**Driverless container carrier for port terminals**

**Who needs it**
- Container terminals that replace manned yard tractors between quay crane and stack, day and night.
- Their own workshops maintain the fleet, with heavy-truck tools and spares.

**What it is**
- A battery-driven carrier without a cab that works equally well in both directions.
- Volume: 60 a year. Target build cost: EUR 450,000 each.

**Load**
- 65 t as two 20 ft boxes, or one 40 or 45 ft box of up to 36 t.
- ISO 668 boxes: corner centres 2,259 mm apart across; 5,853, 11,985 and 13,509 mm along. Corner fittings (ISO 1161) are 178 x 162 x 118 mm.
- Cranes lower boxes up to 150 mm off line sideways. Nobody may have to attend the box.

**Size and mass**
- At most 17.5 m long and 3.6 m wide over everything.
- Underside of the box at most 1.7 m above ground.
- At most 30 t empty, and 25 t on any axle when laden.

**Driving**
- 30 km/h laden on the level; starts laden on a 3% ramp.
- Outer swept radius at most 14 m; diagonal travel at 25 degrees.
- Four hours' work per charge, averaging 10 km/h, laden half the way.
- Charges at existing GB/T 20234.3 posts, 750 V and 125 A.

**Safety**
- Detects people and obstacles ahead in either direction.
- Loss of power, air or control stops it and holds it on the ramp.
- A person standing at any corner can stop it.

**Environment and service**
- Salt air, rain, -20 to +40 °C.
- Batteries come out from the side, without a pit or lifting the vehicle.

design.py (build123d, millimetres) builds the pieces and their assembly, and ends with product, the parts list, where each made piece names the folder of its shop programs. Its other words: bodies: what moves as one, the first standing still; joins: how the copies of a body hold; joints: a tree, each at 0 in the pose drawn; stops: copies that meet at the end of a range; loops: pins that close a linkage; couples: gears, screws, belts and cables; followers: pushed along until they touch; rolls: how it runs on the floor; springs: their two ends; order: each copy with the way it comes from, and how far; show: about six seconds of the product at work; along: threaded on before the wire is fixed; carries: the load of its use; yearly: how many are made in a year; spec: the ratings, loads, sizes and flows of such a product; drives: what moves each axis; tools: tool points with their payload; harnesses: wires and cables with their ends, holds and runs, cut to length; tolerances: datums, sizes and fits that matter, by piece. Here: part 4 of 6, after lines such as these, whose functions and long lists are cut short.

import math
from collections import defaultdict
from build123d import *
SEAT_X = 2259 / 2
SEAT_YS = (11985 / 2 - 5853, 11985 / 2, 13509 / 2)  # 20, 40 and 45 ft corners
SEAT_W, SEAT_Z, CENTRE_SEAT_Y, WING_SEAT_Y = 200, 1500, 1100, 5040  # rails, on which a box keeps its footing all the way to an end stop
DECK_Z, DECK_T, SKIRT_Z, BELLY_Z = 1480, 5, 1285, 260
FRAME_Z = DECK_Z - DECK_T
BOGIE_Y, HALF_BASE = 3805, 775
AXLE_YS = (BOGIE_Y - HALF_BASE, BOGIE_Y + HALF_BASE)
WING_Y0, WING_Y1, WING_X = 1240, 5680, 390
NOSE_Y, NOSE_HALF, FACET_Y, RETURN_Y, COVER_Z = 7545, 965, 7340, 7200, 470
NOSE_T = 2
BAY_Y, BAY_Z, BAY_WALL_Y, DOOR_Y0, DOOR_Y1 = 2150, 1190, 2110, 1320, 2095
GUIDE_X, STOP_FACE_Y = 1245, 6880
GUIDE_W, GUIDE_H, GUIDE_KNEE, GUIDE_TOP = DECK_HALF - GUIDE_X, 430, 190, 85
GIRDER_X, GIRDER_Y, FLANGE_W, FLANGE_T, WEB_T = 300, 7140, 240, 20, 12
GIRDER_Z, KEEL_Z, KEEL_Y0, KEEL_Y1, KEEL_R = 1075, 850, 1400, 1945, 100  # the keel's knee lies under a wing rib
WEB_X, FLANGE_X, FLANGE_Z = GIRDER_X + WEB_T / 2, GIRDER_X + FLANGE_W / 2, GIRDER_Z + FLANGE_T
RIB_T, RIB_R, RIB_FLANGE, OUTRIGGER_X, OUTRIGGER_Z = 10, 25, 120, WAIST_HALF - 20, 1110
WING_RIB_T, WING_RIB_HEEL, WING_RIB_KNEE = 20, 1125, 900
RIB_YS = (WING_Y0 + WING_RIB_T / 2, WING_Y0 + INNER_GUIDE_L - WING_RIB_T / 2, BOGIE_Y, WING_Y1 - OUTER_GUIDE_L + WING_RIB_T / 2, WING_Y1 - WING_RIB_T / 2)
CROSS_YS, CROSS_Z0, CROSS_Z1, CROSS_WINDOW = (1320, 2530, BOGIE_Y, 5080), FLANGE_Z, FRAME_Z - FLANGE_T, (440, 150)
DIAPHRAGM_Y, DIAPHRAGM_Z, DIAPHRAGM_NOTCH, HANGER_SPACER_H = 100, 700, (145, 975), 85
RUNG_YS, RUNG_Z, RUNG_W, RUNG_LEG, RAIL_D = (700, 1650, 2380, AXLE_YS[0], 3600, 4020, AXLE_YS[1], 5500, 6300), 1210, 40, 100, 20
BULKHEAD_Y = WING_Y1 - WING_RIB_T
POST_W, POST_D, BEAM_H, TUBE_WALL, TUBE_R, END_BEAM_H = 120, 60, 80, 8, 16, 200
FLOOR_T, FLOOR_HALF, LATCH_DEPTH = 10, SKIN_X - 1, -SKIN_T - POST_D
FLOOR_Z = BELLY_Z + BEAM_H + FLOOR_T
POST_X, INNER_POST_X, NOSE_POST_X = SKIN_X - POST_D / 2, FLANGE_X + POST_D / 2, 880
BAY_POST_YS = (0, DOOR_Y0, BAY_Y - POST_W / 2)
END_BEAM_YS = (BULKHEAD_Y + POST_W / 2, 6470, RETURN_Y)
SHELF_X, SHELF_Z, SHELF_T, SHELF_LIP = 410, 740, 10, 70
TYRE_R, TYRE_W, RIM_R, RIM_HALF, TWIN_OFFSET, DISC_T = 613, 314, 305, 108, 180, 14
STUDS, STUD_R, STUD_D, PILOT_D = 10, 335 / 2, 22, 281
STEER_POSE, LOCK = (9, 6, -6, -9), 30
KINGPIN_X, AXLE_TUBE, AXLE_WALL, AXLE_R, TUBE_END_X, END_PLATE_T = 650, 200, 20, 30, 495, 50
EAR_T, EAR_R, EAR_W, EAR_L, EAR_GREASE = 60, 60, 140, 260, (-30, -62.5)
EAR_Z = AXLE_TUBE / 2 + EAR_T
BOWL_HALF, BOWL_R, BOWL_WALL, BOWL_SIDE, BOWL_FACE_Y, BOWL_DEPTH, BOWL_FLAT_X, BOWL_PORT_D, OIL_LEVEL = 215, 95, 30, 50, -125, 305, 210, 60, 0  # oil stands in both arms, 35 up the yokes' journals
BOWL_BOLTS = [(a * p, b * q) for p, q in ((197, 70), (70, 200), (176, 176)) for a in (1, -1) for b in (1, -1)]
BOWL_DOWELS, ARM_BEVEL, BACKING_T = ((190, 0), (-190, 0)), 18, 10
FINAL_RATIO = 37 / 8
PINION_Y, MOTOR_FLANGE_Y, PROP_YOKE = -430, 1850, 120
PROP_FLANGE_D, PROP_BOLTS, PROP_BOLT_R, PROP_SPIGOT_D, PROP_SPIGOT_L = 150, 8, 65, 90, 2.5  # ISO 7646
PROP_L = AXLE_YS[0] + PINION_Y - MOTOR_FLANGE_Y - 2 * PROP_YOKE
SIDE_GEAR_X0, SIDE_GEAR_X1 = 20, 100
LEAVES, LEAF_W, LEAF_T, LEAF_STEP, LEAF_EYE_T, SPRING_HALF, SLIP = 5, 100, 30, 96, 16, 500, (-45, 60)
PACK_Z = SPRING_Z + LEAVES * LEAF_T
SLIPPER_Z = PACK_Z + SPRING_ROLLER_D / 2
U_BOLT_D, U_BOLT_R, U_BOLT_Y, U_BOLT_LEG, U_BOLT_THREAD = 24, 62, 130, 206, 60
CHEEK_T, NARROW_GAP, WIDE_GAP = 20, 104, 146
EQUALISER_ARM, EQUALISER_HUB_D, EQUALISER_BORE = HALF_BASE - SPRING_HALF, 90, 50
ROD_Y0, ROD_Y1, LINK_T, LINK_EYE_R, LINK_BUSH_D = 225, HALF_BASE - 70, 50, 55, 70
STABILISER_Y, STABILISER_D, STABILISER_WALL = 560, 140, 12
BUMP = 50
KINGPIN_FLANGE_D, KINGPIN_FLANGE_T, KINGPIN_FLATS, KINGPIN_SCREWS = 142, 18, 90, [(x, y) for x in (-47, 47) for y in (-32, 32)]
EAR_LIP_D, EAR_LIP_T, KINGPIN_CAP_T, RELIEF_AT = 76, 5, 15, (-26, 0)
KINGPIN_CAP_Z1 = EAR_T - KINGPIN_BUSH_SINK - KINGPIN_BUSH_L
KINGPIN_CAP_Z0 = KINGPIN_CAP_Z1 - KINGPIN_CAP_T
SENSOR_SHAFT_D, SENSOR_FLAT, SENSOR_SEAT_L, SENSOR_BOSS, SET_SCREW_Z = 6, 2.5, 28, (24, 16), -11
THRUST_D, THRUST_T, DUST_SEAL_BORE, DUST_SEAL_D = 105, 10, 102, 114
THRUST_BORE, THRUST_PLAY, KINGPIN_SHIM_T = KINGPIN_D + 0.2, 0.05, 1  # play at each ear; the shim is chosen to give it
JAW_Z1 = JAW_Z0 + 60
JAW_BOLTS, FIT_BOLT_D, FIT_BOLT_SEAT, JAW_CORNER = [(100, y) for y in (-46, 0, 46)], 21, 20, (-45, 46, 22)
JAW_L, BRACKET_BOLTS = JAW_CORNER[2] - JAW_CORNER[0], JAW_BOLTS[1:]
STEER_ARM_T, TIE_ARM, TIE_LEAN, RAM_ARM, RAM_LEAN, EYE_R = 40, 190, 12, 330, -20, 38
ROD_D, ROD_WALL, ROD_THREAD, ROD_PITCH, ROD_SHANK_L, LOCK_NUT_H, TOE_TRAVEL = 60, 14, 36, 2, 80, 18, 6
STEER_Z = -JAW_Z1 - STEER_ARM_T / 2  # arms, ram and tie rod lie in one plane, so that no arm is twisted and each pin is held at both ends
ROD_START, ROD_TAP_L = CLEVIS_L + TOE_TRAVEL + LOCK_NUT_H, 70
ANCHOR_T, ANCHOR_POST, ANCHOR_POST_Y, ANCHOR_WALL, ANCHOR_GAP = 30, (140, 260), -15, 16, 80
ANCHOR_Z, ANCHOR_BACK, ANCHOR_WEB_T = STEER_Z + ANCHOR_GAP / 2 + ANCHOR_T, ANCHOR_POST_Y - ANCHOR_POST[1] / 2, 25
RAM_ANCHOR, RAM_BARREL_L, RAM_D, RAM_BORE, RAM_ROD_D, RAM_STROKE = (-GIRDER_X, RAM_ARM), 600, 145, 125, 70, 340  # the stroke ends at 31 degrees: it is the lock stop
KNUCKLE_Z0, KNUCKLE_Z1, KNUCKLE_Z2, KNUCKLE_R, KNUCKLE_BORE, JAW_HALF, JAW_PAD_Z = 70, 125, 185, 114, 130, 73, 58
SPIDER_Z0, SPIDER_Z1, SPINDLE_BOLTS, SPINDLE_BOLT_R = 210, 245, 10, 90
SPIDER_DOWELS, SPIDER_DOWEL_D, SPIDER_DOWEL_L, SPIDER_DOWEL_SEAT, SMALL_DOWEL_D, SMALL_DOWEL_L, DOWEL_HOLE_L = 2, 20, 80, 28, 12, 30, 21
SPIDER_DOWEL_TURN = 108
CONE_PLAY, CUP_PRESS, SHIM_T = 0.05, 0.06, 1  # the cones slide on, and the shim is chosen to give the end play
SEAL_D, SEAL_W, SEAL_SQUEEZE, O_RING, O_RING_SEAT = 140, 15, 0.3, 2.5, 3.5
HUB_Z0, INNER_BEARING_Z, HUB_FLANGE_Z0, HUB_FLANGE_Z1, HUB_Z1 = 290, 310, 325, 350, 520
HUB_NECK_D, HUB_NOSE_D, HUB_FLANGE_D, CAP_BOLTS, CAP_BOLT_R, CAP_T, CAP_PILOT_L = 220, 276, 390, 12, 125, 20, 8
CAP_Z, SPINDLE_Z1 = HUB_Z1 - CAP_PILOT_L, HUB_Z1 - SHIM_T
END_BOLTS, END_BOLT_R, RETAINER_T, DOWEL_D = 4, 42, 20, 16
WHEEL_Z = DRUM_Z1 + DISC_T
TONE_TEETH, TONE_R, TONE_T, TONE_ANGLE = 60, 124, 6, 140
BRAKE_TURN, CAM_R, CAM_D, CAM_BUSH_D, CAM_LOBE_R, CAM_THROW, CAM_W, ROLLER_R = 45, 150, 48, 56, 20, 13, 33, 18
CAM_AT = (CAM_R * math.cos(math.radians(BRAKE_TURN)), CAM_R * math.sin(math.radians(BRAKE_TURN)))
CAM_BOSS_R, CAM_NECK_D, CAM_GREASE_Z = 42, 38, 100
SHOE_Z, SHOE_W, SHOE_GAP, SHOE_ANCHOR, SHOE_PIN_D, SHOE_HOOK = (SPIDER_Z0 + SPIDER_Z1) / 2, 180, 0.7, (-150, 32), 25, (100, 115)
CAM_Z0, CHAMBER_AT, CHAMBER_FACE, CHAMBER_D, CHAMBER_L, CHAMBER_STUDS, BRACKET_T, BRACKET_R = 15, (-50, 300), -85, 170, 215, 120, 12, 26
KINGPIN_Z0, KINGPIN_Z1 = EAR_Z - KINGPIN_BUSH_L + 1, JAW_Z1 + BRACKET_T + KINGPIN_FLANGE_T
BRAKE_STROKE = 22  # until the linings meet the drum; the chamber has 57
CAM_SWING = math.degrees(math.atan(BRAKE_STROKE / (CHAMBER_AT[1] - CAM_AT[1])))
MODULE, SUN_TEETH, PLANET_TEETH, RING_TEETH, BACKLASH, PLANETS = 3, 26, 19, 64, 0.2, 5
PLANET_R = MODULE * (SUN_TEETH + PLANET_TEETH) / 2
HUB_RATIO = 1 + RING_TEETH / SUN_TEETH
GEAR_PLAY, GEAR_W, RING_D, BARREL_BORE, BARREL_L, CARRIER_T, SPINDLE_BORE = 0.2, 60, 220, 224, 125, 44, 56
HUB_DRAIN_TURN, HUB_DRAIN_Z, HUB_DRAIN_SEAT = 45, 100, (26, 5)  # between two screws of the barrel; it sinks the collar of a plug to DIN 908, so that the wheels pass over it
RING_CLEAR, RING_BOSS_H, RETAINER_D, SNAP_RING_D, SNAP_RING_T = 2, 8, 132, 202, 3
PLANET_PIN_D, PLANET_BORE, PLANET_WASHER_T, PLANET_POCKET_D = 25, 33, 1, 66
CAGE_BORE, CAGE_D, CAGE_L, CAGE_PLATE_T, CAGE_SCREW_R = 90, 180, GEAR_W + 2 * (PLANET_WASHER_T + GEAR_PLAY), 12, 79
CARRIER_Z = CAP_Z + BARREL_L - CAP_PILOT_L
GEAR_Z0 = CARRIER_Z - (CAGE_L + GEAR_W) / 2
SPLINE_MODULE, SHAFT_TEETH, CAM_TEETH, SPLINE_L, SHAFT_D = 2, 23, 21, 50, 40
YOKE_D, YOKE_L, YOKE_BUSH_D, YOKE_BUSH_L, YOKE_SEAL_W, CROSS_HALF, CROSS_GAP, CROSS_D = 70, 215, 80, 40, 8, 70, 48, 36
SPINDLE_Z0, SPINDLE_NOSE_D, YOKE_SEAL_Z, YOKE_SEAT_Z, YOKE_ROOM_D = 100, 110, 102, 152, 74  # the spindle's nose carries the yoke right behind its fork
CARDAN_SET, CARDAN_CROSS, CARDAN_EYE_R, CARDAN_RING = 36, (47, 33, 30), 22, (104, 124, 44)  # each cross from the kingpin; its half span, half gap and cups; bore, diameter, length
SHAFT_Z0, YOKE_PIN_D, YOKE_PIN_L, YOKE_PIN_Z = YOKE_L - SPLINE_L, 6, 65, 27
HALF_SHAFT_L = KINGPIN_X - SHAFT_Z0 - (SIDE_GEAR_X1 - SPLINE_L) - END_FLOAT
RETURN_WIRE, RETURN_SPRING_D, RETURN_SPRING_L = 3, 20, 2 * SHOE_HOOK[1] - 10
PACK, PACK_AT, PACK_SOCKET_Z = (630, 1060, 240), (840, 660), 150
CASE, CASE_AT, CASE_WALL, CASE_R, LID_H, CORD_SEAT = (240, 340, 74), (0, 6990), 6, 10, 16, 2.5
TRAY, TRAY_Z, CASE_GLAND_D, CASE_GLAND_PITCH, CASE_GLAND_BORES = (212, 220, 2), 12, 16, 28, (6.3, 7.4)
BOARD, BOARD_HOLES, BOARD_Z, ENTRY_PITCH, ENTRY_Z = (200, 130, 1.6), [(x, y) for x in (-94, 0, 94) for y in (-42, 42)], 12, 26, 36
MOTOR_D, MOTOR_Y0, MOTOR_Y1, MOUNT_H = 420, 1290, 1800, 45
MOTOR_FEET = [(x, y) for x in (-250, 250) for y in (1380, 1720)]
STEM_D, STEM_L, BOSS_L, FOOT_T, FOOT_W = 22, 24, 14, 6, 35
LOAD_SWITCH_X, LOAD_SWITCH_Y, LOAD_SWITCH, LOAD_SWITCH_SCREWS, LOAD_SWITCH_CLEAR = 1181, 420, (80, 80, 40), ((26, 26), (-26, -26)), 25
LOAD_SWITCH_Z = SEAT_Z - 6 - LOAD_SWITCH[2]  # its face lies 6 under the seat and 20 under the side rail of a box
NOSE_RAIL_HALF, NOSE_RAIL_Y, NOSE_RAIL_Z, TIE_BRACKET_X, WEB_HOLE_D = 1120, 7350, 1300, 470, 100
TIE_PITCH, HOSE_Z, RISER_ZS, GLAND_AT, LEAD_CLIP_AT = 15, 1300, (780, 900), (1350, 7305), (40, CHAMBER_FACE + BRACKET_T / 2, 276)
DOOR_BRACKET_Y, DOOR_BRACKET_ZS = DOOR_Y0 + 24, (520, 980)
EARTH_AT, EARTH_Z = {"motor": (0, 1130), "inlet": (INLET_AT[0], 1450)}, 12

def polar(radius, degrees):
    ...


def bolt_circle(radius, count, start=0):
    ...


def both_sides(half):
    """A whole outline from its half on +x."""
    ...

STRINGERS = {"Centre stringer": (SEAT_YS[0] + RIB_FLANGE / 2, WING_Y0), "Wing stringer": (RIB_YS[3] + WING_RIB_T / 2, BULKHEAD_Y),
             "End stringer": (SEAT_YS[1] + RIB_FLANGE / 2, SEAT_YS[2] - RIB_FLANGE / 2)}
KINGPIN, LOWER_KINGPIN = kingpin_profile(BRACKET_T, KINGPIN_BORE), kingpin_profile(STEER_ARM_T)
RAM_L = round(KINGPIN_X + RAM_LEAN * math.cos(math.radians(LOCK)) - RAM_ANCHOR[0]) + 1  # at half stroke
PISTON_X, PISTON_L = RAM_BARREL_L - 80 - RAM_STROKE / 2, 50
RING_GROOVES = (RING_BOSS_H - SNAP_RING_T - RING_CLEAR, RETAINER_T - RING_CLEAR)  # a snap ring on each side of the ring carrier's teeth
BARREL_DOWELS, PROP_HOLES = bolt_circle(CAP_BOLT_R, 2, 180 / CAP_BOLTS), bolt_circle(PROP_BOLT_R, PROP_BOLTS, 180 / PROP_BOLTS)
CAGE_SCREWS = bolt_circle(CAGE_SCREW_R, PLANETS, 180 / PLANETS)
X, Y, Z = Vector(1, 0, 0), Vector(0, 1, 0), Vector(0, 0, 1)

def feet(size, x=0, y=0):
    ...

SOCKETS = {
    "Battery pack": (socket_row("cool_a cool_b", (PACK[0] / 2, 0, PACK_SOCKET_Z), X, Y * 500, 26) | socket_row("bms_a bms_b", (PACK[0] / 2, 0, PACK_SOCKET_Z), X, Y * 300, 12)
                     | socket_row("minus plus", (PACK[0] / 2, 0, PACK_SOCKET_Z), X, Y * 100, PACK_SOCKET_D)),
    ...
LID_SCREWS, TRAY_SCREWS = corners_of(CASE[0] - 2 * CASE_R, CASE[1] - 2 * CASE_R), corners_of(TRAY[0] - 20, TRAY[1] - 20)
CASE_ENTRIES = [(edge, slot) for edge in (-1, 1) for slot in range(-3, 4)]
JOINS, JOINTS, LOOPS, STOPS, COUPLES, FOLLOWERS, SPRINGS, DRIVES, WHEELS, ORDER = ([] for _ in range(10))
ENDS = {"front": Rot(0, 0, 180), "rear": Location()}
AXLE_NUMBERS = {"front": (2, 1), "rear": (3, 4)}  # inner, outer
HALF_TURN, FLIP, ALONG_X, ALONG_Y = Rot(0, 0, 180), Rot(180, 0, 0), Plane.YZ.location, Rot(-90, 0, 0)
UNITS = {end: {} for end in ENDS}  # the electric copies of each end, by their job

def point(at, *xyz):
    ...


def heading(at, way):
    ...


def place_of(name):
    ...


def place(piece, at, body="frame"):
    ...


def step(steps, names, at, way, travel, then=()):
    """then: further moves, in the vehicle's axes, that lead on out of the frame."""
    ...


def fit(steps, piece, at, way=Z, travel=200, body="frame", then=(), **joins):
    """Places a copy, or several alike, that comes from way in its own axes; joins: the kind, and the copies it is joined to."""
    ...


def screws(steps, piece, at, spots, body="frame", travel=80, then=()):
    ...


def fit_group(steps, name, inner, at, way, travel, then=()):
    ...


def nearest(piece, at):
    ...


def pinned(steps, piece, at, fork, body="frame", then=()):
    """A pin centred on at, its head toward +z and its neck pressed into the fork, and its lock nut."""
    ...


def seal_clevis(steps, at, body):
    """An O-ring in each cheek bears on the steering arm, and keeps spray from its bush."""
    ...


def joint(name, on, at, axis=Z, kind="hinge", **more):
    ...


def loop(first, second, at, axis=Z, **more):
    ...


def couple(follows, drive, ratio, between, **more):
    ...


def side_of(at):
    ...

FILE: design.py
def weld_frame(steps):
    """Girders and cross members first, then what stands out from them, the decks, and last the bays that hang below."""
    webs, bottoms, tops, cross, bolsters = {}, {}, {}, {}, []
    for hand in (1, -1):
        girder = []
        bottoms[hand] = fit(girder, "Bottom flange", Pos(hand * GIRDER_X, 0, 0))
        webs[hand] = fit(girder, "Girder web", Pos(hand * GIRDER_X, 0, 0), Z, 400, weld=[bottoms[hand]])
        tops[hand] = fit(girder, "Top flange", Pos(hand * GIRDER_X, 0, FRAME_Z), weld=[webs[hand]])
        fit_group(steps, f"girder {hand:+}", girder, Location(), X * hand, 500)
        if hand > 0:
            for name, end in ENDS.items():
                cross[name] = fit(steps, "Cross member", [end * Pos(0, y, 0) for y in CROSS_YS], -X * side_of(end * Pos(X)), 400, weld=[webs[1], tops[1]])
                cross[name] += fit(steps, "Cable rung", [end * Pos(0, y, RUNG_Z) for y in RUNG_YS], -X * side_of(end * Pos(X)), 400, weld=[webs[1]])
                UNITS[name]["rungs"] = dict(zip(RUNG_YS, cross[name][len(CROSS_YS):]))
                for y in SEAT_YS:  # their lower flanges are welded from inside, to the second girder through the cable way
                    bolsters.append(fit(steps, "Bolster", end * Pos(0, y, 0), -X * side_of(end * Pos(X)), 400, weld=[webs[1], tops[1]]))
                    cross[name].append(fit(steps, "Bolster web", end * Pos(0, y + RIB_FLANGE / 2, 0), Y, 40, then=[heading(Location(), X * -700)], weld=[bolsters[-1], webs[1]]))
    JOINS.extend([member, webs[-1], "weld"] for members in cross.values() for member in members)
    JOINS.extend([member, tops[-1], "weld"] for members in cross.values() for member in members[:len(CROSS_YS)])
    JOINS.extend([bolster, other, "weld"] for bolster in bolsters for other in (webs[-1], tops[-1]))
    JOINS.extend([member, bottom, "weld"] for members in cross.values() for member, y in zip(members, CROSS_YS) if y > KEEL_Y1 for bottom in bottoms.values())

    beams, hangers, last_ribs, inner_cheeks = {}, [], defaultdict(list), defaultdict(list)
    for name, end in ENDS.items():
        beams[name] = fit(steps, "End beam", end * Pos(0, RETURN_Y, FRAME_Z - END_BEAM_H / 2), Y, weld=[*webs.values(), *tops.values()])
        UNITS[name]["rail"] = fit(steps, "Nose rail", end * Pos(0, 0, NOSE_RAIL_Z), Y, weld=[beams[name]])
    for hand, side in ((1, Location()), (-1, HALF_TURN)):
        girder, riggers, stringers = [webs[hand], tops[hand]], {}, {}
        for y in (s * y for s in (-1, 1) for y in SEAT_YS):  # welded to the web from inside, then closed
            riggers[y] = fit(steps, "Outrigger", side * Pos(0, y, 0), X, weld=girder)
            fit(steps, "Outrigger web", side * Pos(0, y + RIB_FLANGE / 2 - RIB_T, 0), Y, 40, then=[heading(side, X * 1000)], weld=[riggers[y], webs[hand]])
        for s, wing in ((1, "Right wing"), (-1, "Left wing")):
            cheeks = fit(steps, "Centre hanger", [side * Pos(GIRDER_X + x * (WIDE_GAP + CHEEK_T) / 2, s * BOGIE_Y, TYRE_R) for x in (-1, 1)], -Z, weld=[bottoms[hand]])
            fit(steps, "Hanger spacer", [side * Pos(GIRDER_X, s * BOGIE_Y + y * DIAPHRAGM_Y, DIAPHRAGM_Z) for y in (1, -1)], -Z, weld=cheeks)
            inner_cheeks[s * hand].append(cheeks[0])
            for x in (-1, 1):
                fit(steps, "Spring hanger", [side * Pos(GIRDER_X + x * (NARROW_GAP + CHEEK_T) / 2, s * BOGIE_Y + y * (HALF_BASE + SPRING_HALF), TYRE_R + SLIPPER_Z) for y in (1, -1)],
                    -Z, weld=[bottoms[hand]])
            name = "rear" if s * hand > 0 else "front"
            for number, y in zip(AXLE_NUMBERS[name], AXLE_YS):
                UNITS[name][f"{number}{'LR'[hand > 0]}"] = {"bracket": fit(steps, "Tie bracket", side * Pos(0, s * y, HOSE_Z), X, weld=[webs[hand]])}
            ribs = fit(steps, "Wing rib", [side * Pos(0, s * y, 0) for y in RIB_YS], X, weld=girder)
            JOINS.extend([rib, bottoms[hand], "weld"] for rib, y in zip(ribs, RIB_YS) if y > KEEL_Y1)
            fit(steps, "Web stiffener", side * Pos(0, s * CROSS_YS[1], 0), X, weld=[*girder, bottoms[hand]])
            fit(steps, "Web stiffener", side * Pos(2 * GIRDER_X, s * RIB_YS[1], 0) * HALF_TURN, X, then=[heading(side, Z * 500)], weld=[*girder, bottoms[hand]])
            last_ribs[name].append(ribs[-1])
            for k, way in ((0, s), (1, -s), (3, s), (4, -s)):
                fit(steps, "Guide pad", side * Pos(GUIDE_X + GUIDE_W / 2, s * RIB_YS[k] + way * WING_RIB_T / 2, FRAME_Z) * Rot(0, 0, 90 - 90 * way), weld=[ribs[k]])
            fit(steps, "Guide pad", side * Pos(FLANGE_X, s * (STOP_FACE_Y + GUIDE_W / 2), FRAME_Z) * Rot(0, 0, -90), weld=[tops[hand]])
            hangers += fit(steps, "Hanger post", [side * Pos(INNER_POST_X, s * y, FLOOR_Z) for y in BAY_POST_YS[1:]], X, weld=[tops[hand], bottoms[hand]])
            for tier, z in enumerate(RISER_ZS):
                at = side * Pos(INNER_POST_X, s * (BAY_Y - POST_W), z) * Rot(0, 0, -90 * s) * Pos(-WEB_X, 0, 0)
                UNITS[name].setdefault("risers", {})[s, tier] = fit(steps, "Tie bracket", at, X, 100, then=[heading(side, X * 1100)], weld=hangers[-1:])
            at = side * (Pos(FLANGE_X + WEB_X, DOOR_Y0, FLOOR_Z + 170) * HALF_TURN if s > 0 else Pos(FLANGE_X + POST_D - WEB_X, -DOOR_Y0, FLOOR_Z + 680))
            UNITS[name]["post bracket" if s > 0 else "high bracket"] = fit(steps, "Tie bracket", at, -Z, 800, weld=hangers[-2:-1])
            inner, *outer = (riggers[s * y] for y in SEAT_YS)
            stringers[s] = [fit(steps, piece, side * Pos(SEAT_X, s * sum(ys) / 2, FRAME_Z), weld=ends) for (piece, ys), ends in zip(STRINGERS.items(), ([inner, ribs[0]], ribs[3:], outer))]
            deck, butt = fit(steps, wing, side, X, 400, weld=[tops[hand], *ribs, stringers[s][1]]), side * Pos(SEAT_X, s * WING_Y1, SEAT_Z) * Rot(0, 0, 90 - 90 * s)
            seat = fit(steps, "Wing seat", butt, weld=[deck])
            fit(steps, "End seat", butt, weld=[seat, *outer, stringers[s][2]])
        shelves = [fit(steps, "Switch shelf", side * Pos(LOAD_SWITCH_X, s * LOAD_SWITCH_Y, LOAD_SWITCH_Z), weld=stringers[s][:1]) for s in (1, -1)]
        deck = fit(steps, "Centre deck", side, Z, 300, weld=[tops[hand], riggers[SEAT_YS[0]], riggers[-SEAT_YS[0]], stringers[1][0], stringers[-1][0], *shelves])
        fit(steps, "Centre seat", side * Pos(SEAT_X, 0, SEAT_Z), weld=[deck])

    for s, cheeks in inner_cheeks.items():
        fit(steps, "Hanger diaphragm", [Pos(0, s * BOGIE_Y + y * DIAPHRAGM_Y, 0) for y in (1, -1)], -Z, 550, weld=cheeks)
    floor = fit(steps, "Bay floor", Pos(0, 0, FLOOR_Z), -Z, weld=hangers)
    joists = fit(steps, "Floor beam", [Pos(0, y, BELLY_Z + BEAM_H / 2) for y in sorted({s * y for s in (1, -1) for y in BAY_POST_YS})], -Z, weld=[floor])
    for hand, side in ((1, Location()), (-1, HALF_TURN)):
        inner = fit(steps, "Bay post", side * Pos(INNER_POST_X, 0, FLOOR_Z), X, 1100, weld=[floor, bottoms[hand]])
        posts = {y: fit(steps, "Door post" if abs(y) > DOOR_Y0 else "Bay post", side * Pos(POST_X, y, FLOOR_Z), X, weld=[floor])
                 for y in sorted({s * y for s in (1, -1) for y in BAY_POST_YS})}
        for s in (1, -1):
            hanger = nearest("Hanger post", side * Pos(INNER_POST_X, s * DOOR_Y0, FLOOR_Z))
            shelf = fit(steps, "Battery shelf", side * Pos(0, s * PACK_AT[1], SHELF_Z), X, 1100, weld=[inner, hanger, posts[0], posts[s * DOOR_Y0]])
            for z, under in ((FLOOR_Z, floor), (SHELF_Z, shelf)):
                fit(steps, "Pack hook", side * Pos(PACK_AT[0] - PACK[0] / 2 - FOOT_W, s * PACK_AT[1], z), X, 1100, weld=[under])
        fit(steps, "Bay roof", side * Pos(0, 0, BAY_Z), X, 1100, weld=posts.values())
        fit(steps, "Bay sill", side * Pos(FLOOR_HALF, 0, 0), X, weld=[floor, *joists])
        for s in (1, -1):
            wall = side * Pos((POST_X + INNER_POST_X) / 2, s * BAY_WALL_Y, FLOOR_Z)
            fit(steps, "Bay wall", wall, Y * s, weld=[floor, posts[s * BAY_POST_YS[2]], nearest("Hanger post", wall)])
            if hand < 0 or s > 0:  # where leads or hoses leave the packs
                UNITS["rear" if s * hand > 0 else "front"].setdefault("door brackets", {})[s] = fit(
                    steps, "Tie bracket", [side * Pos(POST_X - POST_D / 2 + WEB_X, s * DOOR_BRACKET_Y, z) * HALF_TURN for z in DOOR_BRACKET_ZS], -Y * s, 100,
                    then=[heading(side, X * 400)], weld=[posts[s * DOOR_Y0]])

    for name, end in ENDS.items():
        bulkhead = fit(steps, "Bulkhead", end * Pos(0, BULKHEAD_Y, 0), -Z, 300, weld=[*bottoms.values(), *last_ribs[name]])
        noses = [fit(steps, "Nose plate", at, -Z, weld=[bottoms[side_of(at)]]) for at in (end * Pos(x, 0, 0) for x in (GIRDER_X, -GIRDER_X))]
        floor = fit(steps, "End floor", end * Pos(0, 0, FLOOR_Z), -Z, weld=[bulkhead, *noses])
        joists = fit(steps, "Floor beam", [end * Pos(0, y, BELLY_Z + BEAM_H / 2) for y in END_BEAM_YS], -Z, weld=[floor])
        posts = []
        for hand, turn in ((1, Location()), (-1, HALF_TURN)):
            fit(steps, "Box post", [end * Pos(hand * x, y, FLOOR_Z) * turn for x, y in ((POST_X, END_BEAM_YS[0]), (INNER_POST_X + 30, END_BEAM_YS[0]), (INNER_POST_X + 30, GIRDER_Y - 80))],
                Z, 100, weld=[floor])
            fit(steps, "End sill", end * Pos(hand * FLOOR_HALF, (END_BEAM_YS[0] + RETURN_Y) / 2, 0) * turn, X, weld=[floor, *joists])
            posts.append(fit(steps, "Corner post", end * Pos(hand * POST_X, RETURN_Y, FLOOR_Z) * turn, X, weld=[floor, beams[name]]))
            posts.append(fit(steps, "Corner post", end * Pos(hand * NOSE_POST_X, NOSE_Y - NOSE_T - POST_D / 2, FLOOR_Z) * Rot(0, 0, 90), X, weld=[floor]))
        fit(steps, "End deck", end, weld=[beams[name], *tops.values(), *posts])


def fit_brake(steps, tag, knuckle, body):
    """Spindle, spider, camshaft, shoes and chamber of one wheel."""
    axial = knuckle * ALONG_X
    brake = axial * Rot(0, 0, BRAKE_TURN)
    spindle = []
    stub = fit(spindle, "Spindle", brake, body=body)
    if tag[0] in "23":
        fit(spindle, "Yoke bush", axial * Pos(0, 0, YOKE_SEAT_Z - YOKE_BUSH_L), -Z, 60, body, press=[stub])
        fit(spindle, "Yoke seal", brake * Pos(0, 0, YOKE_SEAL_Z), -Z, 60, body, press=[stub])
        fit(spindle, "Dowel", [brake * Pos(x, y, HUB_Z1 - RETAINER_T) for x, y in bolt_circle(END_BOLT_R, END_BOLTS)], Z, 40, body, press=[stub])
    fit_group(steps, f"spindle {tag}", spindle, axial, Z, 580)
    spider = fit(steps, "Brake spider", brake * Pos(0, 0, SPIDER_Z0), Z, 450, body)
    fit(steps, "Spider dowel", [brake * Pos(x, y, SPIDER_Z1 - SPIDER_DOWEL_L) for x, y in bolt_circle(SPINDLE_BOLT_R, SPIDER_DOWELS, SPIDER_DOWEL_TURN)], Z, 120, body, press=[nearest("Knuckle", knuckle), stub, spider])
    screws(steps, "Spindle screw", brake * Pos(0, 0, SPIDER_Z1), bolt_circle(SPINDLE_BOLT_R, SPINDLE_BOLTS, 18), body, 120)
    sensor = fit(steps, "Wheel sensor", brake * Pos(*polar(TONE_R, TONE_ANGLE)), Z, 100, body, press=[spider])  # pushed in by hand, its spring sleeve holds it

    cam = joint(f"cam {tag}", body, brake * Pos(CAM_R, 0, KNUCKLE_Z1), -Z, range=[0, CAM_SWING])
    lever = fit(steps, "Slack adjuster", axial * Pos(*CAM_AT), X, 200, cam)
    camshaft = fit(steps, "Brake camshaft", brake * Pos(CAM_R, 0, 0), Z, 300, cam)
    hooks = []
    for hand, turn, which in ((1, Location(), "upper"), (-1, FLIP, "lower")):
        anchor = brake * Pos(SHOE_ANCHOR[0], hand * SHOE_ANCHOR[1], SHOE_Z)
        swing = joint(f"{which} shoe {tag}", body, anchor, Z * hand, range=[0, 0.3])
        shoe = fit(steps, "Brake shoe", brake * Pos(0, 0, SHOE_Z) * turn, Y, 250, swing)
        fit(steps, "Shoe pin", anchor * Pos(0, 0, -33), Z, 100, body, press=[spider])
        FOLLOWERS.append({"joint": swing, "between": [shoe, camshaft], "toward": -1})
        hooks.append([swing, point(brake, SHOE_HOOK[0], hand * RETURN_SPRING_L / 2, SHOE_Z + 46)])
    spring = fit(steps, "Return spring", brake * Pos(SHOE_HOOK[0], -RETURN_SPRING_L / 2, SHOE_Z + 46) * ALONG_Y, -Y, 400, body)
    SPRINGS.append({"copy": spring, "from": hooks[1], "to": hooks[0]})
    fit(steps, "Washer bolt", axial * Pos(*CAM_AT, CAM_Z0) * FLIP, Z, 25, cam)

    clip = fit(steps, "Edge clip", knuckle * Pos(LEAD_CLIP_AT), Z, 100, body, clamp=[nearest("Chamber bracket", knuckle)])
    face = knuckle * Pos(CHAMBER_AT[0], CHAMBER_FACE, CHAMBER_AT[1]) * ALONG_Y
    push = joint(f"brake {tag}", body, face, kind="slide", range=[0, BRAKE_STROKE])
    chamber = [place("Brake chamber", face, body), place("Push rod", face, push)]
    step(steps, chamber, face, -Z, 250)
    screws(steps, "Nut M16", face * Pos(0, 0, BRACKET_T), both_sides([(CHAMBER_STUDS / 2, 0)]), body, 30)
    clevis = face * Pos(0, 0, CAM_AT[0] - CHAMBER_FACE) * Rot(0, 90, 0)
    pin = fit(steps, "Clevis pin", clevis, Z, 40, push, press=[chamber[1]])
    couple(cam, push, CAM_SWING / BRAKE_STROKE, [lever, pin])
    DRIVES.append({"joint": push, "by": chamber, "rated": 8000, "peak": 10000, "speed": 100})  # type 20 diaphragm at 6.5 and 8 bar
    return {"chamber": chamber[0], "speed": sensor, "clip": clip}

def fit_hub(steps, tag, knuckle, body):
    """Hub, bearings, gears or cap, and drum of one wheel."""
    axial = knuckle * ALONG_X
    rolling = Z * side_of(knuckle)
    wheel = joint(f"wheel {tag}", body, axial * Pos(0, 0, WHEEL_Z), rolling)
    inner, outer = axial * Pos(0, 0, INNER_BEARING_Z), axial * Pos(0, 0, HUB_Z1) * FLIP
    group = []
    hub = fit(group, "Hub", axial, body=wheel)
    fit(group, "Wheel stud", [axial * Pos(x, y, HUB_FLANGE_Z0) for x, y in bolt_circle(STUD_R, STUDS)], -Z, 120, wheel, press=[hub])
    fit(group, "Outer bearing cup", outer, -Z, 60, wheel, press=[hub])
    fit(group, "Inner bearing cup", inner, -Z, 80, wheel, press=[hub])
    fit(group, "Inner bearing cone", inner, -Z, 80, body)
    fit(group, "Hub seal", axial * Pos(0, 0, HUB_Z0 + 2), -Z, 40, wheel, press=[hub])
    fit(group, "Tone ring", axial * Pos(0, 0, HUB_Z0 + 2), -Z, 40, wheel, press=[hub])
    fit_group(steps, f"hub {tag}", group, axial, Z, 400)
    fit(steps, "Outer bearing cone", outer, -Z, 150, body)
    end, rim = axial * Pos(0, 0, HUB_Z1), axial * Pos(0, 0, CAP_Z)
    fit(steps, "Bearing shim", end * Pos(0, 0, -SHIM_T), body=body)
    fit(steps, "O-ring", rim * Pos(0, 0, O_RING / 2), body=wheel)
    if tag[0] in "14":
        fit(steps, "Bearing retainer", end, body=body)
        screws(steps, "Screw M12x45", end * Pos(0, 0, RETAINER_T), bolt_circle(END_BOLT_R, END_BOLTS), body)
        fit(steps, "Hub cap", rim, body=wheel)
        screws(steps, "Bolt M10x35", rim * Pos(0, 0, CAP_T), bolt_circle(CAP_BOLT_R, CAP_BOLTS // 2), wheel)
    else:
        group, (behind, before) = [], (end * Pos(0, 0, RING_CLEAR + z) for z in RING_GROOVES)
        ring = fit(group, "Ring gear", end * Pos(0, 0, RING_CLEAR), body=body)
        fit(group, "Snap ring", before, Z, 120, body, snap=[ring])
        holder = fit(group, "Ring carrier", end, -Z, 60, body)
        fit(group, "Snap ring", behind, -Z, 40, body, snap=[ring])
        fit(group, "Sun thrust bush", end, body=body, press=[holder])
        fit_group(steps, f"ring {tag}", group, axial, Z, 200)
        screws(steps, "Screw M12x45", end * Pos(0, 0, RETAINER_T), bolt_circle(END_BOLT_R, END_BOLTS), body, 160)
        sun = fit(steps, "Sun gear", axial * Pos(0, 0, GEAR_Z0), body=f"sun {tag}")
        fit(steps, "Washer bolt", axial * Pos(0, 0, GEAR_Z0 + GEAR_W), body=f"sun {tag}")
        fit(steps, "Small dowel", [rim * Pos(x, y, -SMALL_DOWEL_L / 2) for x, y in BARREL_DOWELS], Z, 160, wheel, press=[hub])
        barrel = fit(steps, "Gear barrel", rim, body=wheel)
        fit(steps, "Small dowel", [rim * Pos(x, y, BARREL_L - SMALL_DOWEL_L / 2) for x, y in BARREL_DOWELS], Z, 40, wheel, press=[barrel])
        cage, group = axial * Pos(0, 0, CARRIER_Z), []
        carrier = fit(group, "Planet carrier", cage, body=wheel)
        fit(group, "O-ring", cage * Pos(0, 0, CAP_PILOT_L - O_RING / 2), -Z, 80, wheel)
        fit(group, "Planet pin", [cage * Pos(x, y) for x, y in bolt_circle(PLANET_R, PLANETS)], Z, 120, wheel, press=[carrier])
        for k in range(PLANETS):
            turn = 360 * k / PLANETS
            at = axial * Rot(0, 0, turn) * Pos(PLANET_R, 0, GEAR_Z0)
            planet = joint(f"planet {tag}{k + 1}", wheel, at * Pos(0, 0, GEAR_W / 2), rolling)
            fit(group, "Planet washer", at * Pos(0, 0, GEAR_W + GEAR_PLAY), -Z, 70, wheel)
            gear = fit(group, "Planet gear", at * Rot(0, 0, turn * SUN_TEETH / PLANET_TEETH), -Z, 70, planet)
            fit(group, "Needle bearing", at, -Z, 70, planet, press=[gear])
            fit(group, "Planet washer", at * Pos(0, 0, -GEAR_PLAY - PLANET_WASHER_T), -Z, 70, wheel)
            couple(planet, wheel, -RING_TEETH / PLANET_TEETH, [gear, ring])
        fit(group, "Cage plate", cage * Pos(0, 0, -CAGE_L) * FLIP, Z, 40, wheel)
        screws(group, "Screw M10x30", cage * Pos(0, 0, -CAGE_L - CAGE_PLATE_T) * FLIP, CAGE_SCREWS, wheel)
        if tag[1] == "L":
            couple(f"sun {tag}", wheel, HUB_RATIO, [sun, gear])
        else:
            couple(wheel, f"sun {tag}", 1 / HUB_RATIO, [gear, sun])
        fit_group(steps, f"carrier {tag}", group, axial, Z, 120)
        screws(steps, "Barrel screw", cage * Pos(0, 0, CAP_PILOT_L + CAP_T), bolt_circle(CAP_BOLT_R, CAP_BOLTS), wheel, 170)
        fit(steps, "Thrust plug", cage * Pos(0, 0, CARRIER_T), body=wheel)
        fit(steps, "Hub drain plug", rim * Rot(0, 0, HUB_DRAIN_TURN) * Pos(HUB_NOSE_D / 2 - HUB_DRAIN_SEAT[1], 0, HUB_DRAIN_Z) * ALONG_X, Z, 40, wheel)
    fit(steps, "Brake drum", axial, Z, 560, wheel)


def weld_axle(steps, at, body, driven):
    """The housing, with its ears, spring pads, rod lugs and the anchor of the steering ram."""
    centre = fit(steps, "Axle bowl", at * Pos(0, BOWL_FACE_Y, 0) * ALONG_Y, body=body) if driven else fit(steps, "Axle beam", at, body=body)
    seats, nipples = [], []
    for hand, turn in ((1, Location()), (-1, HALF_TURN)):
        tube = centre
        if driven:
            fit(steps, "Backing plate", at * turn * Pos(BOWL_FLAT_X, 0, 0) * ALONG_X, body=body, weld=[centre])
            tube = fit(steps, "Axle arm", at * turn * Pos((TUBE_END_X + BOWL_FLAT_X) / 2, 0, 0), X, body=body, weld=[centre])
        lugs = [at * Pos(hand * GIRDER_X + x * (ANCHOR_GAP + ANCHOR_T) / 2, 0, 0) for x in (1, -1)]
        if hand > 0:
            fit(steps, "Rod lug", lugs, Y, body=body, weld=[tube])
        else:
            saddle = at * Pos(RAM_ANCHOR[0], 0, 0)
            cheeks = fit(steps, "Anchor cheek", lugs, -Z, body=body, weld=[tube])
            webs = fit(steps, "Anchor web", [saddle * Pos(0, y * (AXLE_TUBE + ANCHOR_WEB_T) / 2, 0) for y in (1, -1)], -Z, body=body, weld=[tube, *cheeks])
            upper = fit(steps, "Ram anchor", saddle * Pos(0, 0, ANCHOR_Z - ANCHOR_T), -Z, body=body, weld=cheeks + webs)
            post = fit(steps, "Anchor post", saddle * Pos(0, ANCHOR_POST_Y, STEER_Z - ANCHOR_GAP / 2), -Z, body=body, weld=[upper])
            fit(steps, "Ram anchor", saddle * Pos(0, 0, STEER_Z - ANCHOR_GAP / 2 - ANCHOR_T), -Z, body=body, weld=[post])
        mouth = at * turn * Pos(TUBE_END_X, 0, 0) * ALONG_X
        plate = fit(steps, "Axle end plate", mouth, body=body, weld=[tube])
        seats += [("Yoke bush", mouth, Z, plate), ("Yoke seal", mouth * Pos(0, 0, END_PLATE_T) * FLIP, -Z, plate)] * driven
        for flip in (FLIP, Location()):
            spot = at * turn * flip * Pos(KINGPIN_X, 0, AXLE_TUBE / 2)
            ear = fit(steps, "Axle ear", spot, body=body, weld=[tube, plate])
            cap = "Sensor cap" if hand > 0 and flip is not FLIP else "Kingpin cap"
            seats += [(cap, spot, Z, ear), ("Kingpin bush", spot * Pos(0, 0, KINGPIN_CAP_Z1) * Rot(0, 0, -45), Z, ear)]
            nipples += [("Grease nipple", spot * Pos(*EAR_GREASE, EAR_T / 2) * Rot(90, 0, 0)), ("Relief valve", spot * Pos(*RELIEF_AT, KINGPIN_CAP_Z0) * FLIP)]
        fit(steps, "Spring pad", at * Pos(hand * GIRDER_X, 0, AXLE_TUBE / 2), body=body, weld=[tube])
    for piece, spot, way, seat in seats:
        fit(steps, piece, spot, way, 80, body, press=[seat])
    for piece, spot in nipples:
        fit(steps, piece, spot, Z, 40, body)


def link(a, b):
    """The place at a whose x points to b, in plan."""
    way = b.position - a.position
    return Pos(a.position) * Rot(0, 0, math.degrees(math.atan2(way.Y, way.X)))


def tie_length(lean):
    return 2 * (KINGPIN_X + lean)


def led_angle(angle, lean):
    """The angle to which the tie rod turns the other knuckle."""
    reach = Vector(lean, TIE_ARM).rotate(Axis.Z, angle) + X * 2 * KINGPIN_X
    arm = math.hypot(lean, TIE_ARM)
    corner = math.acos((arm ** 2 + reach.length ** 2 - tie_length(lean) ** 2) / (2 * arm * reach.length))
    return math.degrees(math.atan2(reach.Y, reach.X) + corner - math.atan2(TIE_ARM, -lean))


def plunge(angle):
    """How far a double joint that is bent by angle pushes the half shaft inward."""
    cosine = math.cos(math.radians(angle))
    return CARDAN_SET * (math.sqrt(cosine ** 2 + 3) - cosine - 1)


def fit_drive_shaft(steps, tag, centre, angle, lock, steer, side_gear, crown):
    """Half shaft, double cardan joint and sun shaft of one wheel; both yokes lie in one plane."""
    side, outward, inward = side_of(centre), centre * Rot(0, 0, angle) * ALONG_X, centre * Pos(-plunge(angle), 0, 0) * ALONG_X * FLIP
    outer, inner = (stem * Pos(0, 0, CARDAN_SET) for stem in (outward, inward))
    sun = joint(f"sun {tag}", steer, outward * Pos(0, 0, YOKE_L), Z * side)
    shaft = joint(f"plunge {tag}", side_gear, inward * Pos(0, 0, SHAFT_Z0 + HALF_SHAFT_L - SPLINE_L / 2), kind="slide",
                  range=[round(plunge(a) - plunge(angle), 2) for a in (0, lock)])
    first = joint(f"outer cross {tag}", sun, outer, X)
    middle = joint(f"centre yoke {tag}", first, outer, Y)
    second = joint(f"inner cross {tag}", middle, inner, Y)
    for cup in (1, -1):
        loop(second, shaft, inner * Pos(cup * sum(CARDAN_CROSS[:2]) / 2, 0, 0), X)
    cardan = [place("Cardan yoke", inward, shaft), place("Cardan cross", inner, second), place("Cardan centre", link(inner, outer) * Pos(CARDAN_SET, 0, 0) * ALONG_X, middle),
              place("Cardan cross", outer, first), place("Cardan yoke", outward, sun)]
    couple(*(sun, crown)[::side], 1, cardan[1::-1][::side])
    group = [{"put": cardan}]
    for piece, stem, yoke, turning in (("Half shaft", inward, cardan[0], shaft), ("Sun shaft", outward, cardan[-1], sun)):
        splined = fit(group, piece, stem * Pos(0, 0, SHAFT_Z0), Z, 80, turning)
        fit(group, "Yoke pin", stem * Pos(-YOKE_PIN_L / 2, 0, SHAFT_Z0 + YOKE_PIN_Z) * ALONG_X, Z, 80, turning, press=[yoke, splined])
    fit_group(steps, f"shafts {tag}", group, centre, X, 600)


def build_axle(number, at, units, rockers):
    """One whole axle on the bench. Its own +x knuckle carries the ram and the angle sensor."""
    steps, body, driven, pose = [], f"axle {number}", number in (2, 3), STEER_POSE[number - 1]
    lean = TIE_LEAN if driven else -TIE_LEAN
    units[body] = at
    weld_axle(steps, at, body, driven)
    for hand in (1, -1):
        seat = at * Pos(hand * GIRDER_X, 0, 0)
        fit(steps, "Leaf spring", seat, Z, 300, body)
        for s in (1, -1):
            fit(steps, "U-bolt", seat * Pos(0, s * U_BOLT_Y, PACK_Z), Z, 300, body)
            screws(steps, "Nut M24", seat * Pos(0, s * U_BOLT_Y, AXLE_TUBE / 2) * FLIP, both_sides([(U_BOLT_R, 0)]), body, 33, [heading(at, Y * s * 600)])
        for y, carrier in ((-SPRING_HALF, "frame"), (SPRING_HALF, rockers[side_of(seat)])):
            ends, group = [seat * Pos(0, y, SLIPPER_Z) * turn * Pos((1 - NARROW_GAP) / 2, 0, 0) * ALONG_X for turn in (Location(), HALF_TURN)], []
            roller = fit(group, "Spring roller", ends[0], body=carrier)
            for end in ends:
                fit(group, "Lined bush", end * Pos(0, 0, 1), -Z, 60, carrier, press=[roller])
            fit_group(steps, roller, group, at, X * hand, 120)
    weld_stabiliser(steps, f"suspension {number}", at)
    for hand in (1, -1):
        pinned(steps, "Anchor pin", at * Pos(hand * GIRDER_X, ROD_Y0, 0) * Rot(0, 90 * hand, 0), "Rod lug" if hand > 0 else "Anchor cheek", body)
    if driven:
        nose = at * Rot(90, 0, 0)
        crown = joint(f"crown {number}", body, at, X * side_of(at * Pos(X)))
        pinion = joint(f"pinion {number}", body, nose * Pos(0, 0, 300))
        unit = [place("Final drive carrier", nose, body), place("Crown wheel", at * ALONG_X, crown), place("Drive pinion", nose, pinion)]
        sides = {}
        for hand, turn in ((1, Location()), (-1, HALF_TURN)):
            spot = at * turn * ALONG_X
            shaft = joint(f"half shaft {number}{'LR'[side_of(at * Pos(X * hand)) > 0]}", crown, at * Pos(hand * (SIDE_GEAR_X0 + SIDE_GEAR_X1) / 2, 0, 0), X * side_of(at * Pos(X)))
            sides[hand] = place("Side gear", spot, shaft), shaft
        for dowel, (x, y) in zip(("Small dowel", "Diamond dowel"), BOWL_DOWELS):  # the lands stand across the line between the two
            fit(steps, dowel, nose * Pos(x, y, -BOWL_FACE_Y - SMALL_DOWEL_L / 2), Z, 40, body, press=[nearest("Axle bowl", at)])
        step(steps, unit + [s[0] for s in sides.values()], nose, Z, 350)
        screws(steps, "Screw M12x45", nose * Pos(0, 0, 20 - BOWL_FACE_Y), BOWL_BOLTS, body)  # the flange is bedded on sealant
        fit(steps, "Drain plug", at * FLIP * Pos(0, 0, BOWL_HALF - 5), body=body)
        fit(steps, "Drain plug", at * Pos(0, BOWL_FACE_Y + BOWL_DEPTH, OIL_LEVEL) * ALONG_Y, body=body)
        fit(steps, "Breather", at * Pos(0, 0, BOWL_HALF - 2), body=body)
        couple(pinion, crown, FINAL_RATIO, [unit[2], unit[1]], unit=True)

    knuckles, bodies = {}, {}
    for hand, turn, angle in ((1, Location(), pose), (-1, HALF_TURN, led_angle(pose, lean))):
        centre = at * turn * Pos(KINGPIN_X, 0, 0)
        knuckle = knuckles[hand] = centre * Rot(0, 0, angle)
        tag = f"{number}{'LR'[side_of(centre) > 0]}"
        swing = [-LOCK - pose, LOCK - pose] if hand > 0 else [round(led_angle(a, lean) - angle, 1) for a in (-LOCK, LOCK)]
        steer = bodies[hand] = joint(f"steer {number}" if hand > 0 else f"knuckle {number}", body, centre, range=swing)
        if driven:
            fit_drive_shaft(steps, tag, centre, angle, max(abs(angle + end) for end in swing), steer, sides[hand][1], crown)
        group = []
        casting = fit(group, "Knuckle", knuckle * ALONG_X, body=steer)
        boss = knuckle * ALONG_X * Pos(*CAM_AT) * Rot(0, 0, BRAKE_TURN + 90)
        fit(group, "Cam bush", boss * Pos(0, 0, KNUCKLE_Z0), Z, 120, steer, press=[casting])
        fit(group, "Grease nipple", boss * Pos(0, -CAM_BOSS_R - 2, CAM_GREASE_Z) * Rot(90, 0, 0), Z, 40, steer)
        fit(group, "Chamber bracket", knuckle * Pos(0, 0, JAW_Z1), Z, 60, steer)
        screws(group, "Bolt M20x40", knuckle * Pos(0, 0, JAW_Z1 + BRACKET_T), BRACKET_BOLTS, steer)
        lever, bushed = knuckle * Pos(0, 0, STEER_Z) * (Location() if hand > 0 else FLIP), []
        arm = fit(bushed, "Inner steering arm" if driven else "Outer steering arm", lever, body=steer)
        fit(bushed, "Lined bush", [lever * Pos(x, y, -STEER_ARM_T / 2) for x, y in ((lean, TIE_ARM), (RAM_LEAN, RAM_ARM))[:1 + (hand > 0)]], Z, 60, steer, press=[arm])
        fit_group(group, arm, bushed, knuckle, -Z, 60)
        screws(group, "Fit bolt", knuckle * FLIP * Pos(0, 0, JAW_Z1 + STEER_ARM_T), JAW_BOLTS, steer, 100)
        fit_group(steps, f"knuckle {tag}", group, knuckle, X, 720)
        for piece, flip in (("Thrust bearing", FLIP), ("Thrust washer", Location())):
            spot, group = knuckle * flip * Pos(0, 0, EAR_Z), []
            thrust = fit(group, piece, spot * Pos(0, 0, THRUST_PLAY), body=steer)
            if piece == "Thrust washer":
                fit(group, "Kingpin shim", spot * Pos(0, 0, THRUST_T - KINGPIN_SHIM_T), Z, 30, steer)
            fit(group, "Dust seal", spot * Pos(0, 0, -SEAL_SQUEEZE), Z, 30, steer)
            fit_group(steps, thrust, group, knuckle, -Y, 160)
        for piece, flip, profile, screw in (("Kingpin", Location(), KINGPIN, "Screw M16x60"), ("Lower kingpin", FLIP, LOWER_KINGPIN, "Spindle screw")):
            flange = knuckle * flip * Pos(0, 0, profile[-1][1])
            fit(steps, piece, knuckle * flip, Z, 180, steer, press=[casting])
            screws(steps, screw, flange, KINGPIN_SCREWS, steer, 100)
            if hand < 0 or profile is LOWER_KINGPIN:
                fit(steps, "Kingpin plug", flange, Z, 40, steer)
        units[tag] |= fit_brake(steps, tag, knuckle, steer) | {"knuckle": knuckle}
        fit_hub(steps, tag, knuckle, steer)
        if hand > 0:
            top = Pos(0, 0, KINGPIN_Z1)
            units[tag]["angle"] = place("Angle sensor", knuckle * top, steer)
            step(steps, [units[tag]["angle"], place("Angle sensor shaft", centre * top, body)], centre, Z, 200)
            fit(steps, "Set screw", centre * Pos(0, -SENSOR_FLAT - 10, AXLE_TUBE / 2 + SET_SCREW_Z) * Rot(90, 0, 0), Z, 100, body)

    eyes = {hand: knuckles[hand] * Pos(lean, hand * TIE_ARM, STEER_Z) for hand in (1, -1)}
    tie = joint(f"tie rod {number}", bodies[1], eyes[1], range=[pose - LOCK - 2, pose + LOCK + 2])
    loop(tie, bodies[-1], eyes[-1])
    group, forks = [], {1: "Right-hand", -1: "Left-hand"}
    fit(group, "Inner tie rod" if driven else "Outer tie rod", link(eyes[1], eyes[-1]), body=tie)
    for hand, threaded in forks.items():
        spot, end = link(eyes[hand], eyes[-hand]), []
        clevis = fit(end, f"{threaded} rod end", spot, body=tie)
        fit(end, f"{threaded} lock nut", spot * Pos(ROD_START - LOCK_NUT_H, 0, 0) * ALONG_X, Z, 100, tie)
        seal_clevis(end, spot, tie)
        fit_group(group, clevis, end, spot, -X, 80)
    fit_group(steps, tie, group, link(eyes[1], eyes[-1]), -Y, 340)
    for hand, threaded in forks.items():
        pinned(steps, "Steering pin", eyes[hand], f"{threaded} rod end", tie)
    base, tip = at * Pos(*RAM_ANCHOR, STEER_Z), knuckles[1] * Pos(RAM_LEAN, RAM_ARM, STEER_Z)
    out = (tip.position - base.position).length - RAM_L
    stroke = [round(s * RAM_STROKE / 2 - out, 1) for s in (-1, 1)]
    barrel = joint(f"ram {number}", body, base, range=[-4, 0.5])
    piston = joint(f"piston {number}", barrel, link(base, tip) * Pos(PISTON_X + out, 0, 0), X, "slide", range=stroke)
    loop(piston, bodies[1], tip)
    ram = units[f"ram {number}"] = [place("Ram barrel", link(base, tip), barrel), place("Ram rod", link(tip, base), piston)]
    group = [{"put": ram}]
    seal_clevis(group, link(tip, base), piston)
    fit_group(steps, barrel, group, at, Y, 300)
    pinned(steps, "Anchor pin", base * FLIP, "Ram anchor", body)
    pinned(steps, "Steering pin", tip, "Ram rod", piston)
    STOPS.extend({"joint": piston, "at": end, "between": ram[::-1]} for end in stroke)
    DRIVES.append({"joint": bodies[1], "by": ram, "rated": 42000, "peak": 50000, "speed": 12})  # 152 kN each way (18 MPa on the rod side, 12.4 on the other) on an arm of 0.33 m
    return steps


def weld_stabiliser(steps, body, at):
    group = []
    tube = fit(group, "Stabiliser tube", at * Pos(0, STABILISER_Y, 0), body=body)
    arms = {hand: fit(group, "Stabiliser arm", at * Pos(hand * GIRDER_X, 0, 0) * ALONG_X, Z * hand, 60, body, weld=[tube]) for hand in (1, -1)}
    for hand, arm in arms.items():
        for piece, y in (("Short link bush", ROD_Y0), ("Long link bush", ROD_Y1)):
            fit(group, piece, at * Pos(hand * GIRDER_X, y, 0) * ALONG_X, Z * hand, 120, body, press=[arm])
    fit_group(steps, body, group, at, Y, 200)


def hang_bogie(steps, name, end):
    """Two equalisers, then both axles on their spring rollers and stabilisers."""
    units, rockers = UNITS[name], {}
    swing = round(math.degrees(math.asin(BUMP / (ROD_Y1 - ROD_Y0))), 1)
    for hand in (1, -1):
        pivot, group = Pos(hand * GIRDER_X, (end * Pos(0, BOGIE_Y, 0)).position.Y, TYRE_R + SLIPPER_Z), []
        rocker = rockers[hand] = joint(f"{name} equaliser {'LR'[hand > 0]}", "frame", pivot, X, range=[-20, 20], holds_by="load")
        tube = pivot * Pos(-NARROW_GAP / 2 - CHEEK_T, 0, 0) * ALONG_X
        hub = fit(group, "Equaliser hub", tube, body=rocker)
        for x in (1, -1):
            fit(group, "Equaliser cheek", pivot * Pos(x * (NARROW_GAP + CHEEK_T) / 2, 0, 0), X * x, 60, rocker, weld=[hub])
        for turn in (Location(), HALF_TURN):
            fit(group, "Equaliser bush", pivot * turn * Pos(-NARROW_GAP / 2 - CHEEK_T, 0, 0) * ALONG_X, -Z, 70, rocker, press=[hub])
        fit(group, "Grease nipple", pivot * FLIP * Pos(0, 0, EQUALISER_HUB_D / 2 + 0.5), Z, 60, rocker)
        fit_group(steps, rocker, group, pivot, Y, 520, [[0, 0, -500]])
        pinned(steps, "Hanger pin", pivot * Rot(0, 90 * hand, 0), "Centre hanger")
    inner, outer = AXLE_NUMBERS[name]
    for number, at in ((inner, end * Pos(0, AXLE_YS[0], TYRE_R)), (outer, end * Pos(0, AXLE_YS[1], TYRE_R) * HALF_TURN)):
        body = f"axle {number}"
        fit(steps, "Bump stop", [at * Pos(x, 0, GIRDER_Z - TYRE_R) for x in (GIRDER_X, -GIRDER_X)], -Z, 60)
        fit_group(steps, body, build_axle(number, at, units, rockers), at, Y, 2 * PROP_SPIGOT_L, [[0, 0, -250]])
        rod = joint(f"suspension {number}", "frame", at * Pos(GIRDER_X, ROD_Y1, 0), -X, range=[-swing, swing], holds_by="load")
        joint(body, rod, at * Pos(GIRDER_X, ROD_Y0, 0), X, range=[-12, 12], holds_by="load")
        for hand in (1, -1):
            seat, outward = at * Pos(hand * GIRDER_X, 0, 0), Rot(0, 90 * hand, 0)
            for y, fork, carrier in ((-SPRING_HALF, "Spring hanger", "frame"), (SPRING_HALF, "Equaliser cheek", rockers[side_of(seat)])):
                pinned(steps, "Spring pin", seat * Pos(0, y, SLIPPER_Z) * outward, fork, carrier, [heading(at, X * -100 * hand), [0, 0, 700]] * (y > 0))
                loop(body, carrier, seat * Pos(0, y, SLIPPER_Z), X, type="slot", along=heading(at, Y))  # the roller turns on its pin, and the leaves give 7 mm under the full load
            pinned(steps, "Hanger pin", seat * Pos(0, ROD_Y1, 0) * outward, "Centre hanger")


def fit_running_gear(steps, name, end):
    """The motor on its mounts, the propeller shaft, and the pair of axles whose pinion it turns."""
    axis, number = end * Pos(0, 0, TYRE_R), AXLE_NUMBERS[name][0]
    UNITS[name]["motor earth"] = fit(steps, "Earth stud", end * Pos(*EARTH_AT["motor"], FLOOR_Z), Z, 20, then=[heading(end, X * 1800)])
    screws(steps, "Motor mount", end * Pos(0, 0, FLOOR_Z), MOTOR_FEET, travel=20, then=[heading(end, Y * 100), heading(end, X * 1800)])
    rotor = joint(f"motor {number}", "frame", axis * Pos(0, MOTOR_Y1, 0), -Y)
    motor = UNITS[name]["motor"] = [place("Motor stator", axis), place("Motor rotor", axis, rotor)]
    step(steps, motor, axis, Y, 900, [[0, 0, -900]])
    for way, spots in ((-X, MOTOR_FEET[:2]), (X, MOTOR_FEET[2:])):
        screws(steps, "Bolt M10x35", end * Pos(0, 0, FLOOR_Z + MOUNT_H + 20), spots, travel=50, then=[heading(end, Y * 100), heading(end, way * 1400)])
    near, far = axis * Pos(0, MOTOR_FLANGE_Y + PROP_YOKE, 0) * Rot(90, 0, 0), axis * Pos(0, MOTOR_FLANGE_Y + PROP_YOKE + PROP_L, 0) * ALONG_Y
    pinion, inward = f"pinion {number}", FLIP * Rot(0, 0, 90)
    first = joint(f"axle cross {number}", pinion, far, X, range=[-15, 15])
    tube = joint(f"prop tube {number}", first, far, Y, range=[-15, 15])
    slip = joint(f"prop slip {number}", tube, far * Pos(0, 0, 200 - PROP_L), -Z, "slide", range=[-20, 20])
    second = joint(f"motor cross {number}", slip, near, Y, range=[-15, 15])
    loop(second, rotor, near, X)
    shaft = [place("Prop flange", near, rotor), place("Prop cross", near, second), place("Prop slip", near * inward, slip),
             place("Prop tube", far * inward, tube), place("Prop cross", far, first), place("Prop flange", far, pinion)]
    couple(rotor, pinion, 1, shaft[:2])
    step(steps, shaft, axis, Y, 400, [[0, 0, -600]])
    for at, body in ((near, rotor), (far, pinion)):
        if body == pinion:
            hang_bogie(steps, name, end)
        flange = at * Pos(0, 0, PROP_YOKE - 12) * FLIP
        for hand in (1, -1):
            screws(steps, "Bolt M12x30", flange, [spot for spot in PROP_HOLES if hand * spot[0] > 0], body, 32,
                   [heading(flange, X * hand * 60), heading(flange, Z * (400 if body == rotor else 100)), [0, 0, -700]])
    DRIVES.append({"joint": f"wheel {number}L", "by": motor, "rated": 13000, "peak": 18400, "speed": 908, "brake": True})  # both hubs share it, 850 and 1200 N m through 16 : 1


def bolt_down(steps, piece, size, at, way, travel=900, bolted=slice(None), lift=0):
    unit = fit(steps, piece, at, Z, lift, then=[heading(at, way * travel)]) if lift else fit(steps, piece, at, way, travel)
    screws(steps, "Bolt M10x16", at * Pos(0, 0, FOOT_T), feet(size)[bolted], travel=size[2] + (40 if size[2] < 400 else 80), then=[heading(at, way * (travel + size[0]))])
    return unit


def case_entry(at, edge, slot):
    return at * Pos(slot * CASE_GLAND_PITCH, edge * CASE[1] / 2, ENTRY_Z) * Rot(-90 * edge, 0, 90)


def pack_mouth(pack, key):
    return place_of(pack) * Pos(SOCKETS["Battery pack"][key][0] + X * BOSS_L) * ALONG_X


def fit_board_case(steps, piece, sockets, at, way):
    """A sealed case: each cable has a gland, and each spare hole a plug."""
    group, entries, jobs, deck = [], {}, {spot[:2]: job for job, spot in sockets.items()}, at * Pos(0, 0, TRAY_Z)
    tray = fit(group, "Board tray", deck)
    fit(group, "Standoff", [deck * Pos(*spot) for spot in BOARD_HOLES], -Z, 20, press=[tray])
    board = fit(group, piece, deck * Pos(0, 0, BOARD_Z), Z, 80)
    screws(group, "Screw M3x6", deck * Pos(0, 0, BOARD_Z + BOARD[2]), BOARD_HOLES)
    fit(group, "Board case", at, -Z)
    screws(group, "Screw M6x10", deck * Pos(0, 0, TRAY[2]), TRAY_SCREWS)
    for spot in CASE_ENTRIES:
        job = jobs.get(spot)
        entries[job] = fit(group, "Blanking plug" if job is None else "Large case gland" if len(sockets[job][2].split()) > 4 else "Small case gland", case_entry(at, *spot), Z, 20)
    fit_group(steps, f"case of {board}", group, at, way, 800)
    screws(steps, "Bolt M10x16", at * Pos(0, 0, FOOT_T), feet(CASE), travel=100, then=[heading(at, way * 900)])
    way_out = [Z * 300, -Y * 500, X * 1700] if way == Y else [way * 900]
    return {"board": board, "entries": entries, "case": at, "way out": [heading(at, move) for move in way_out]}
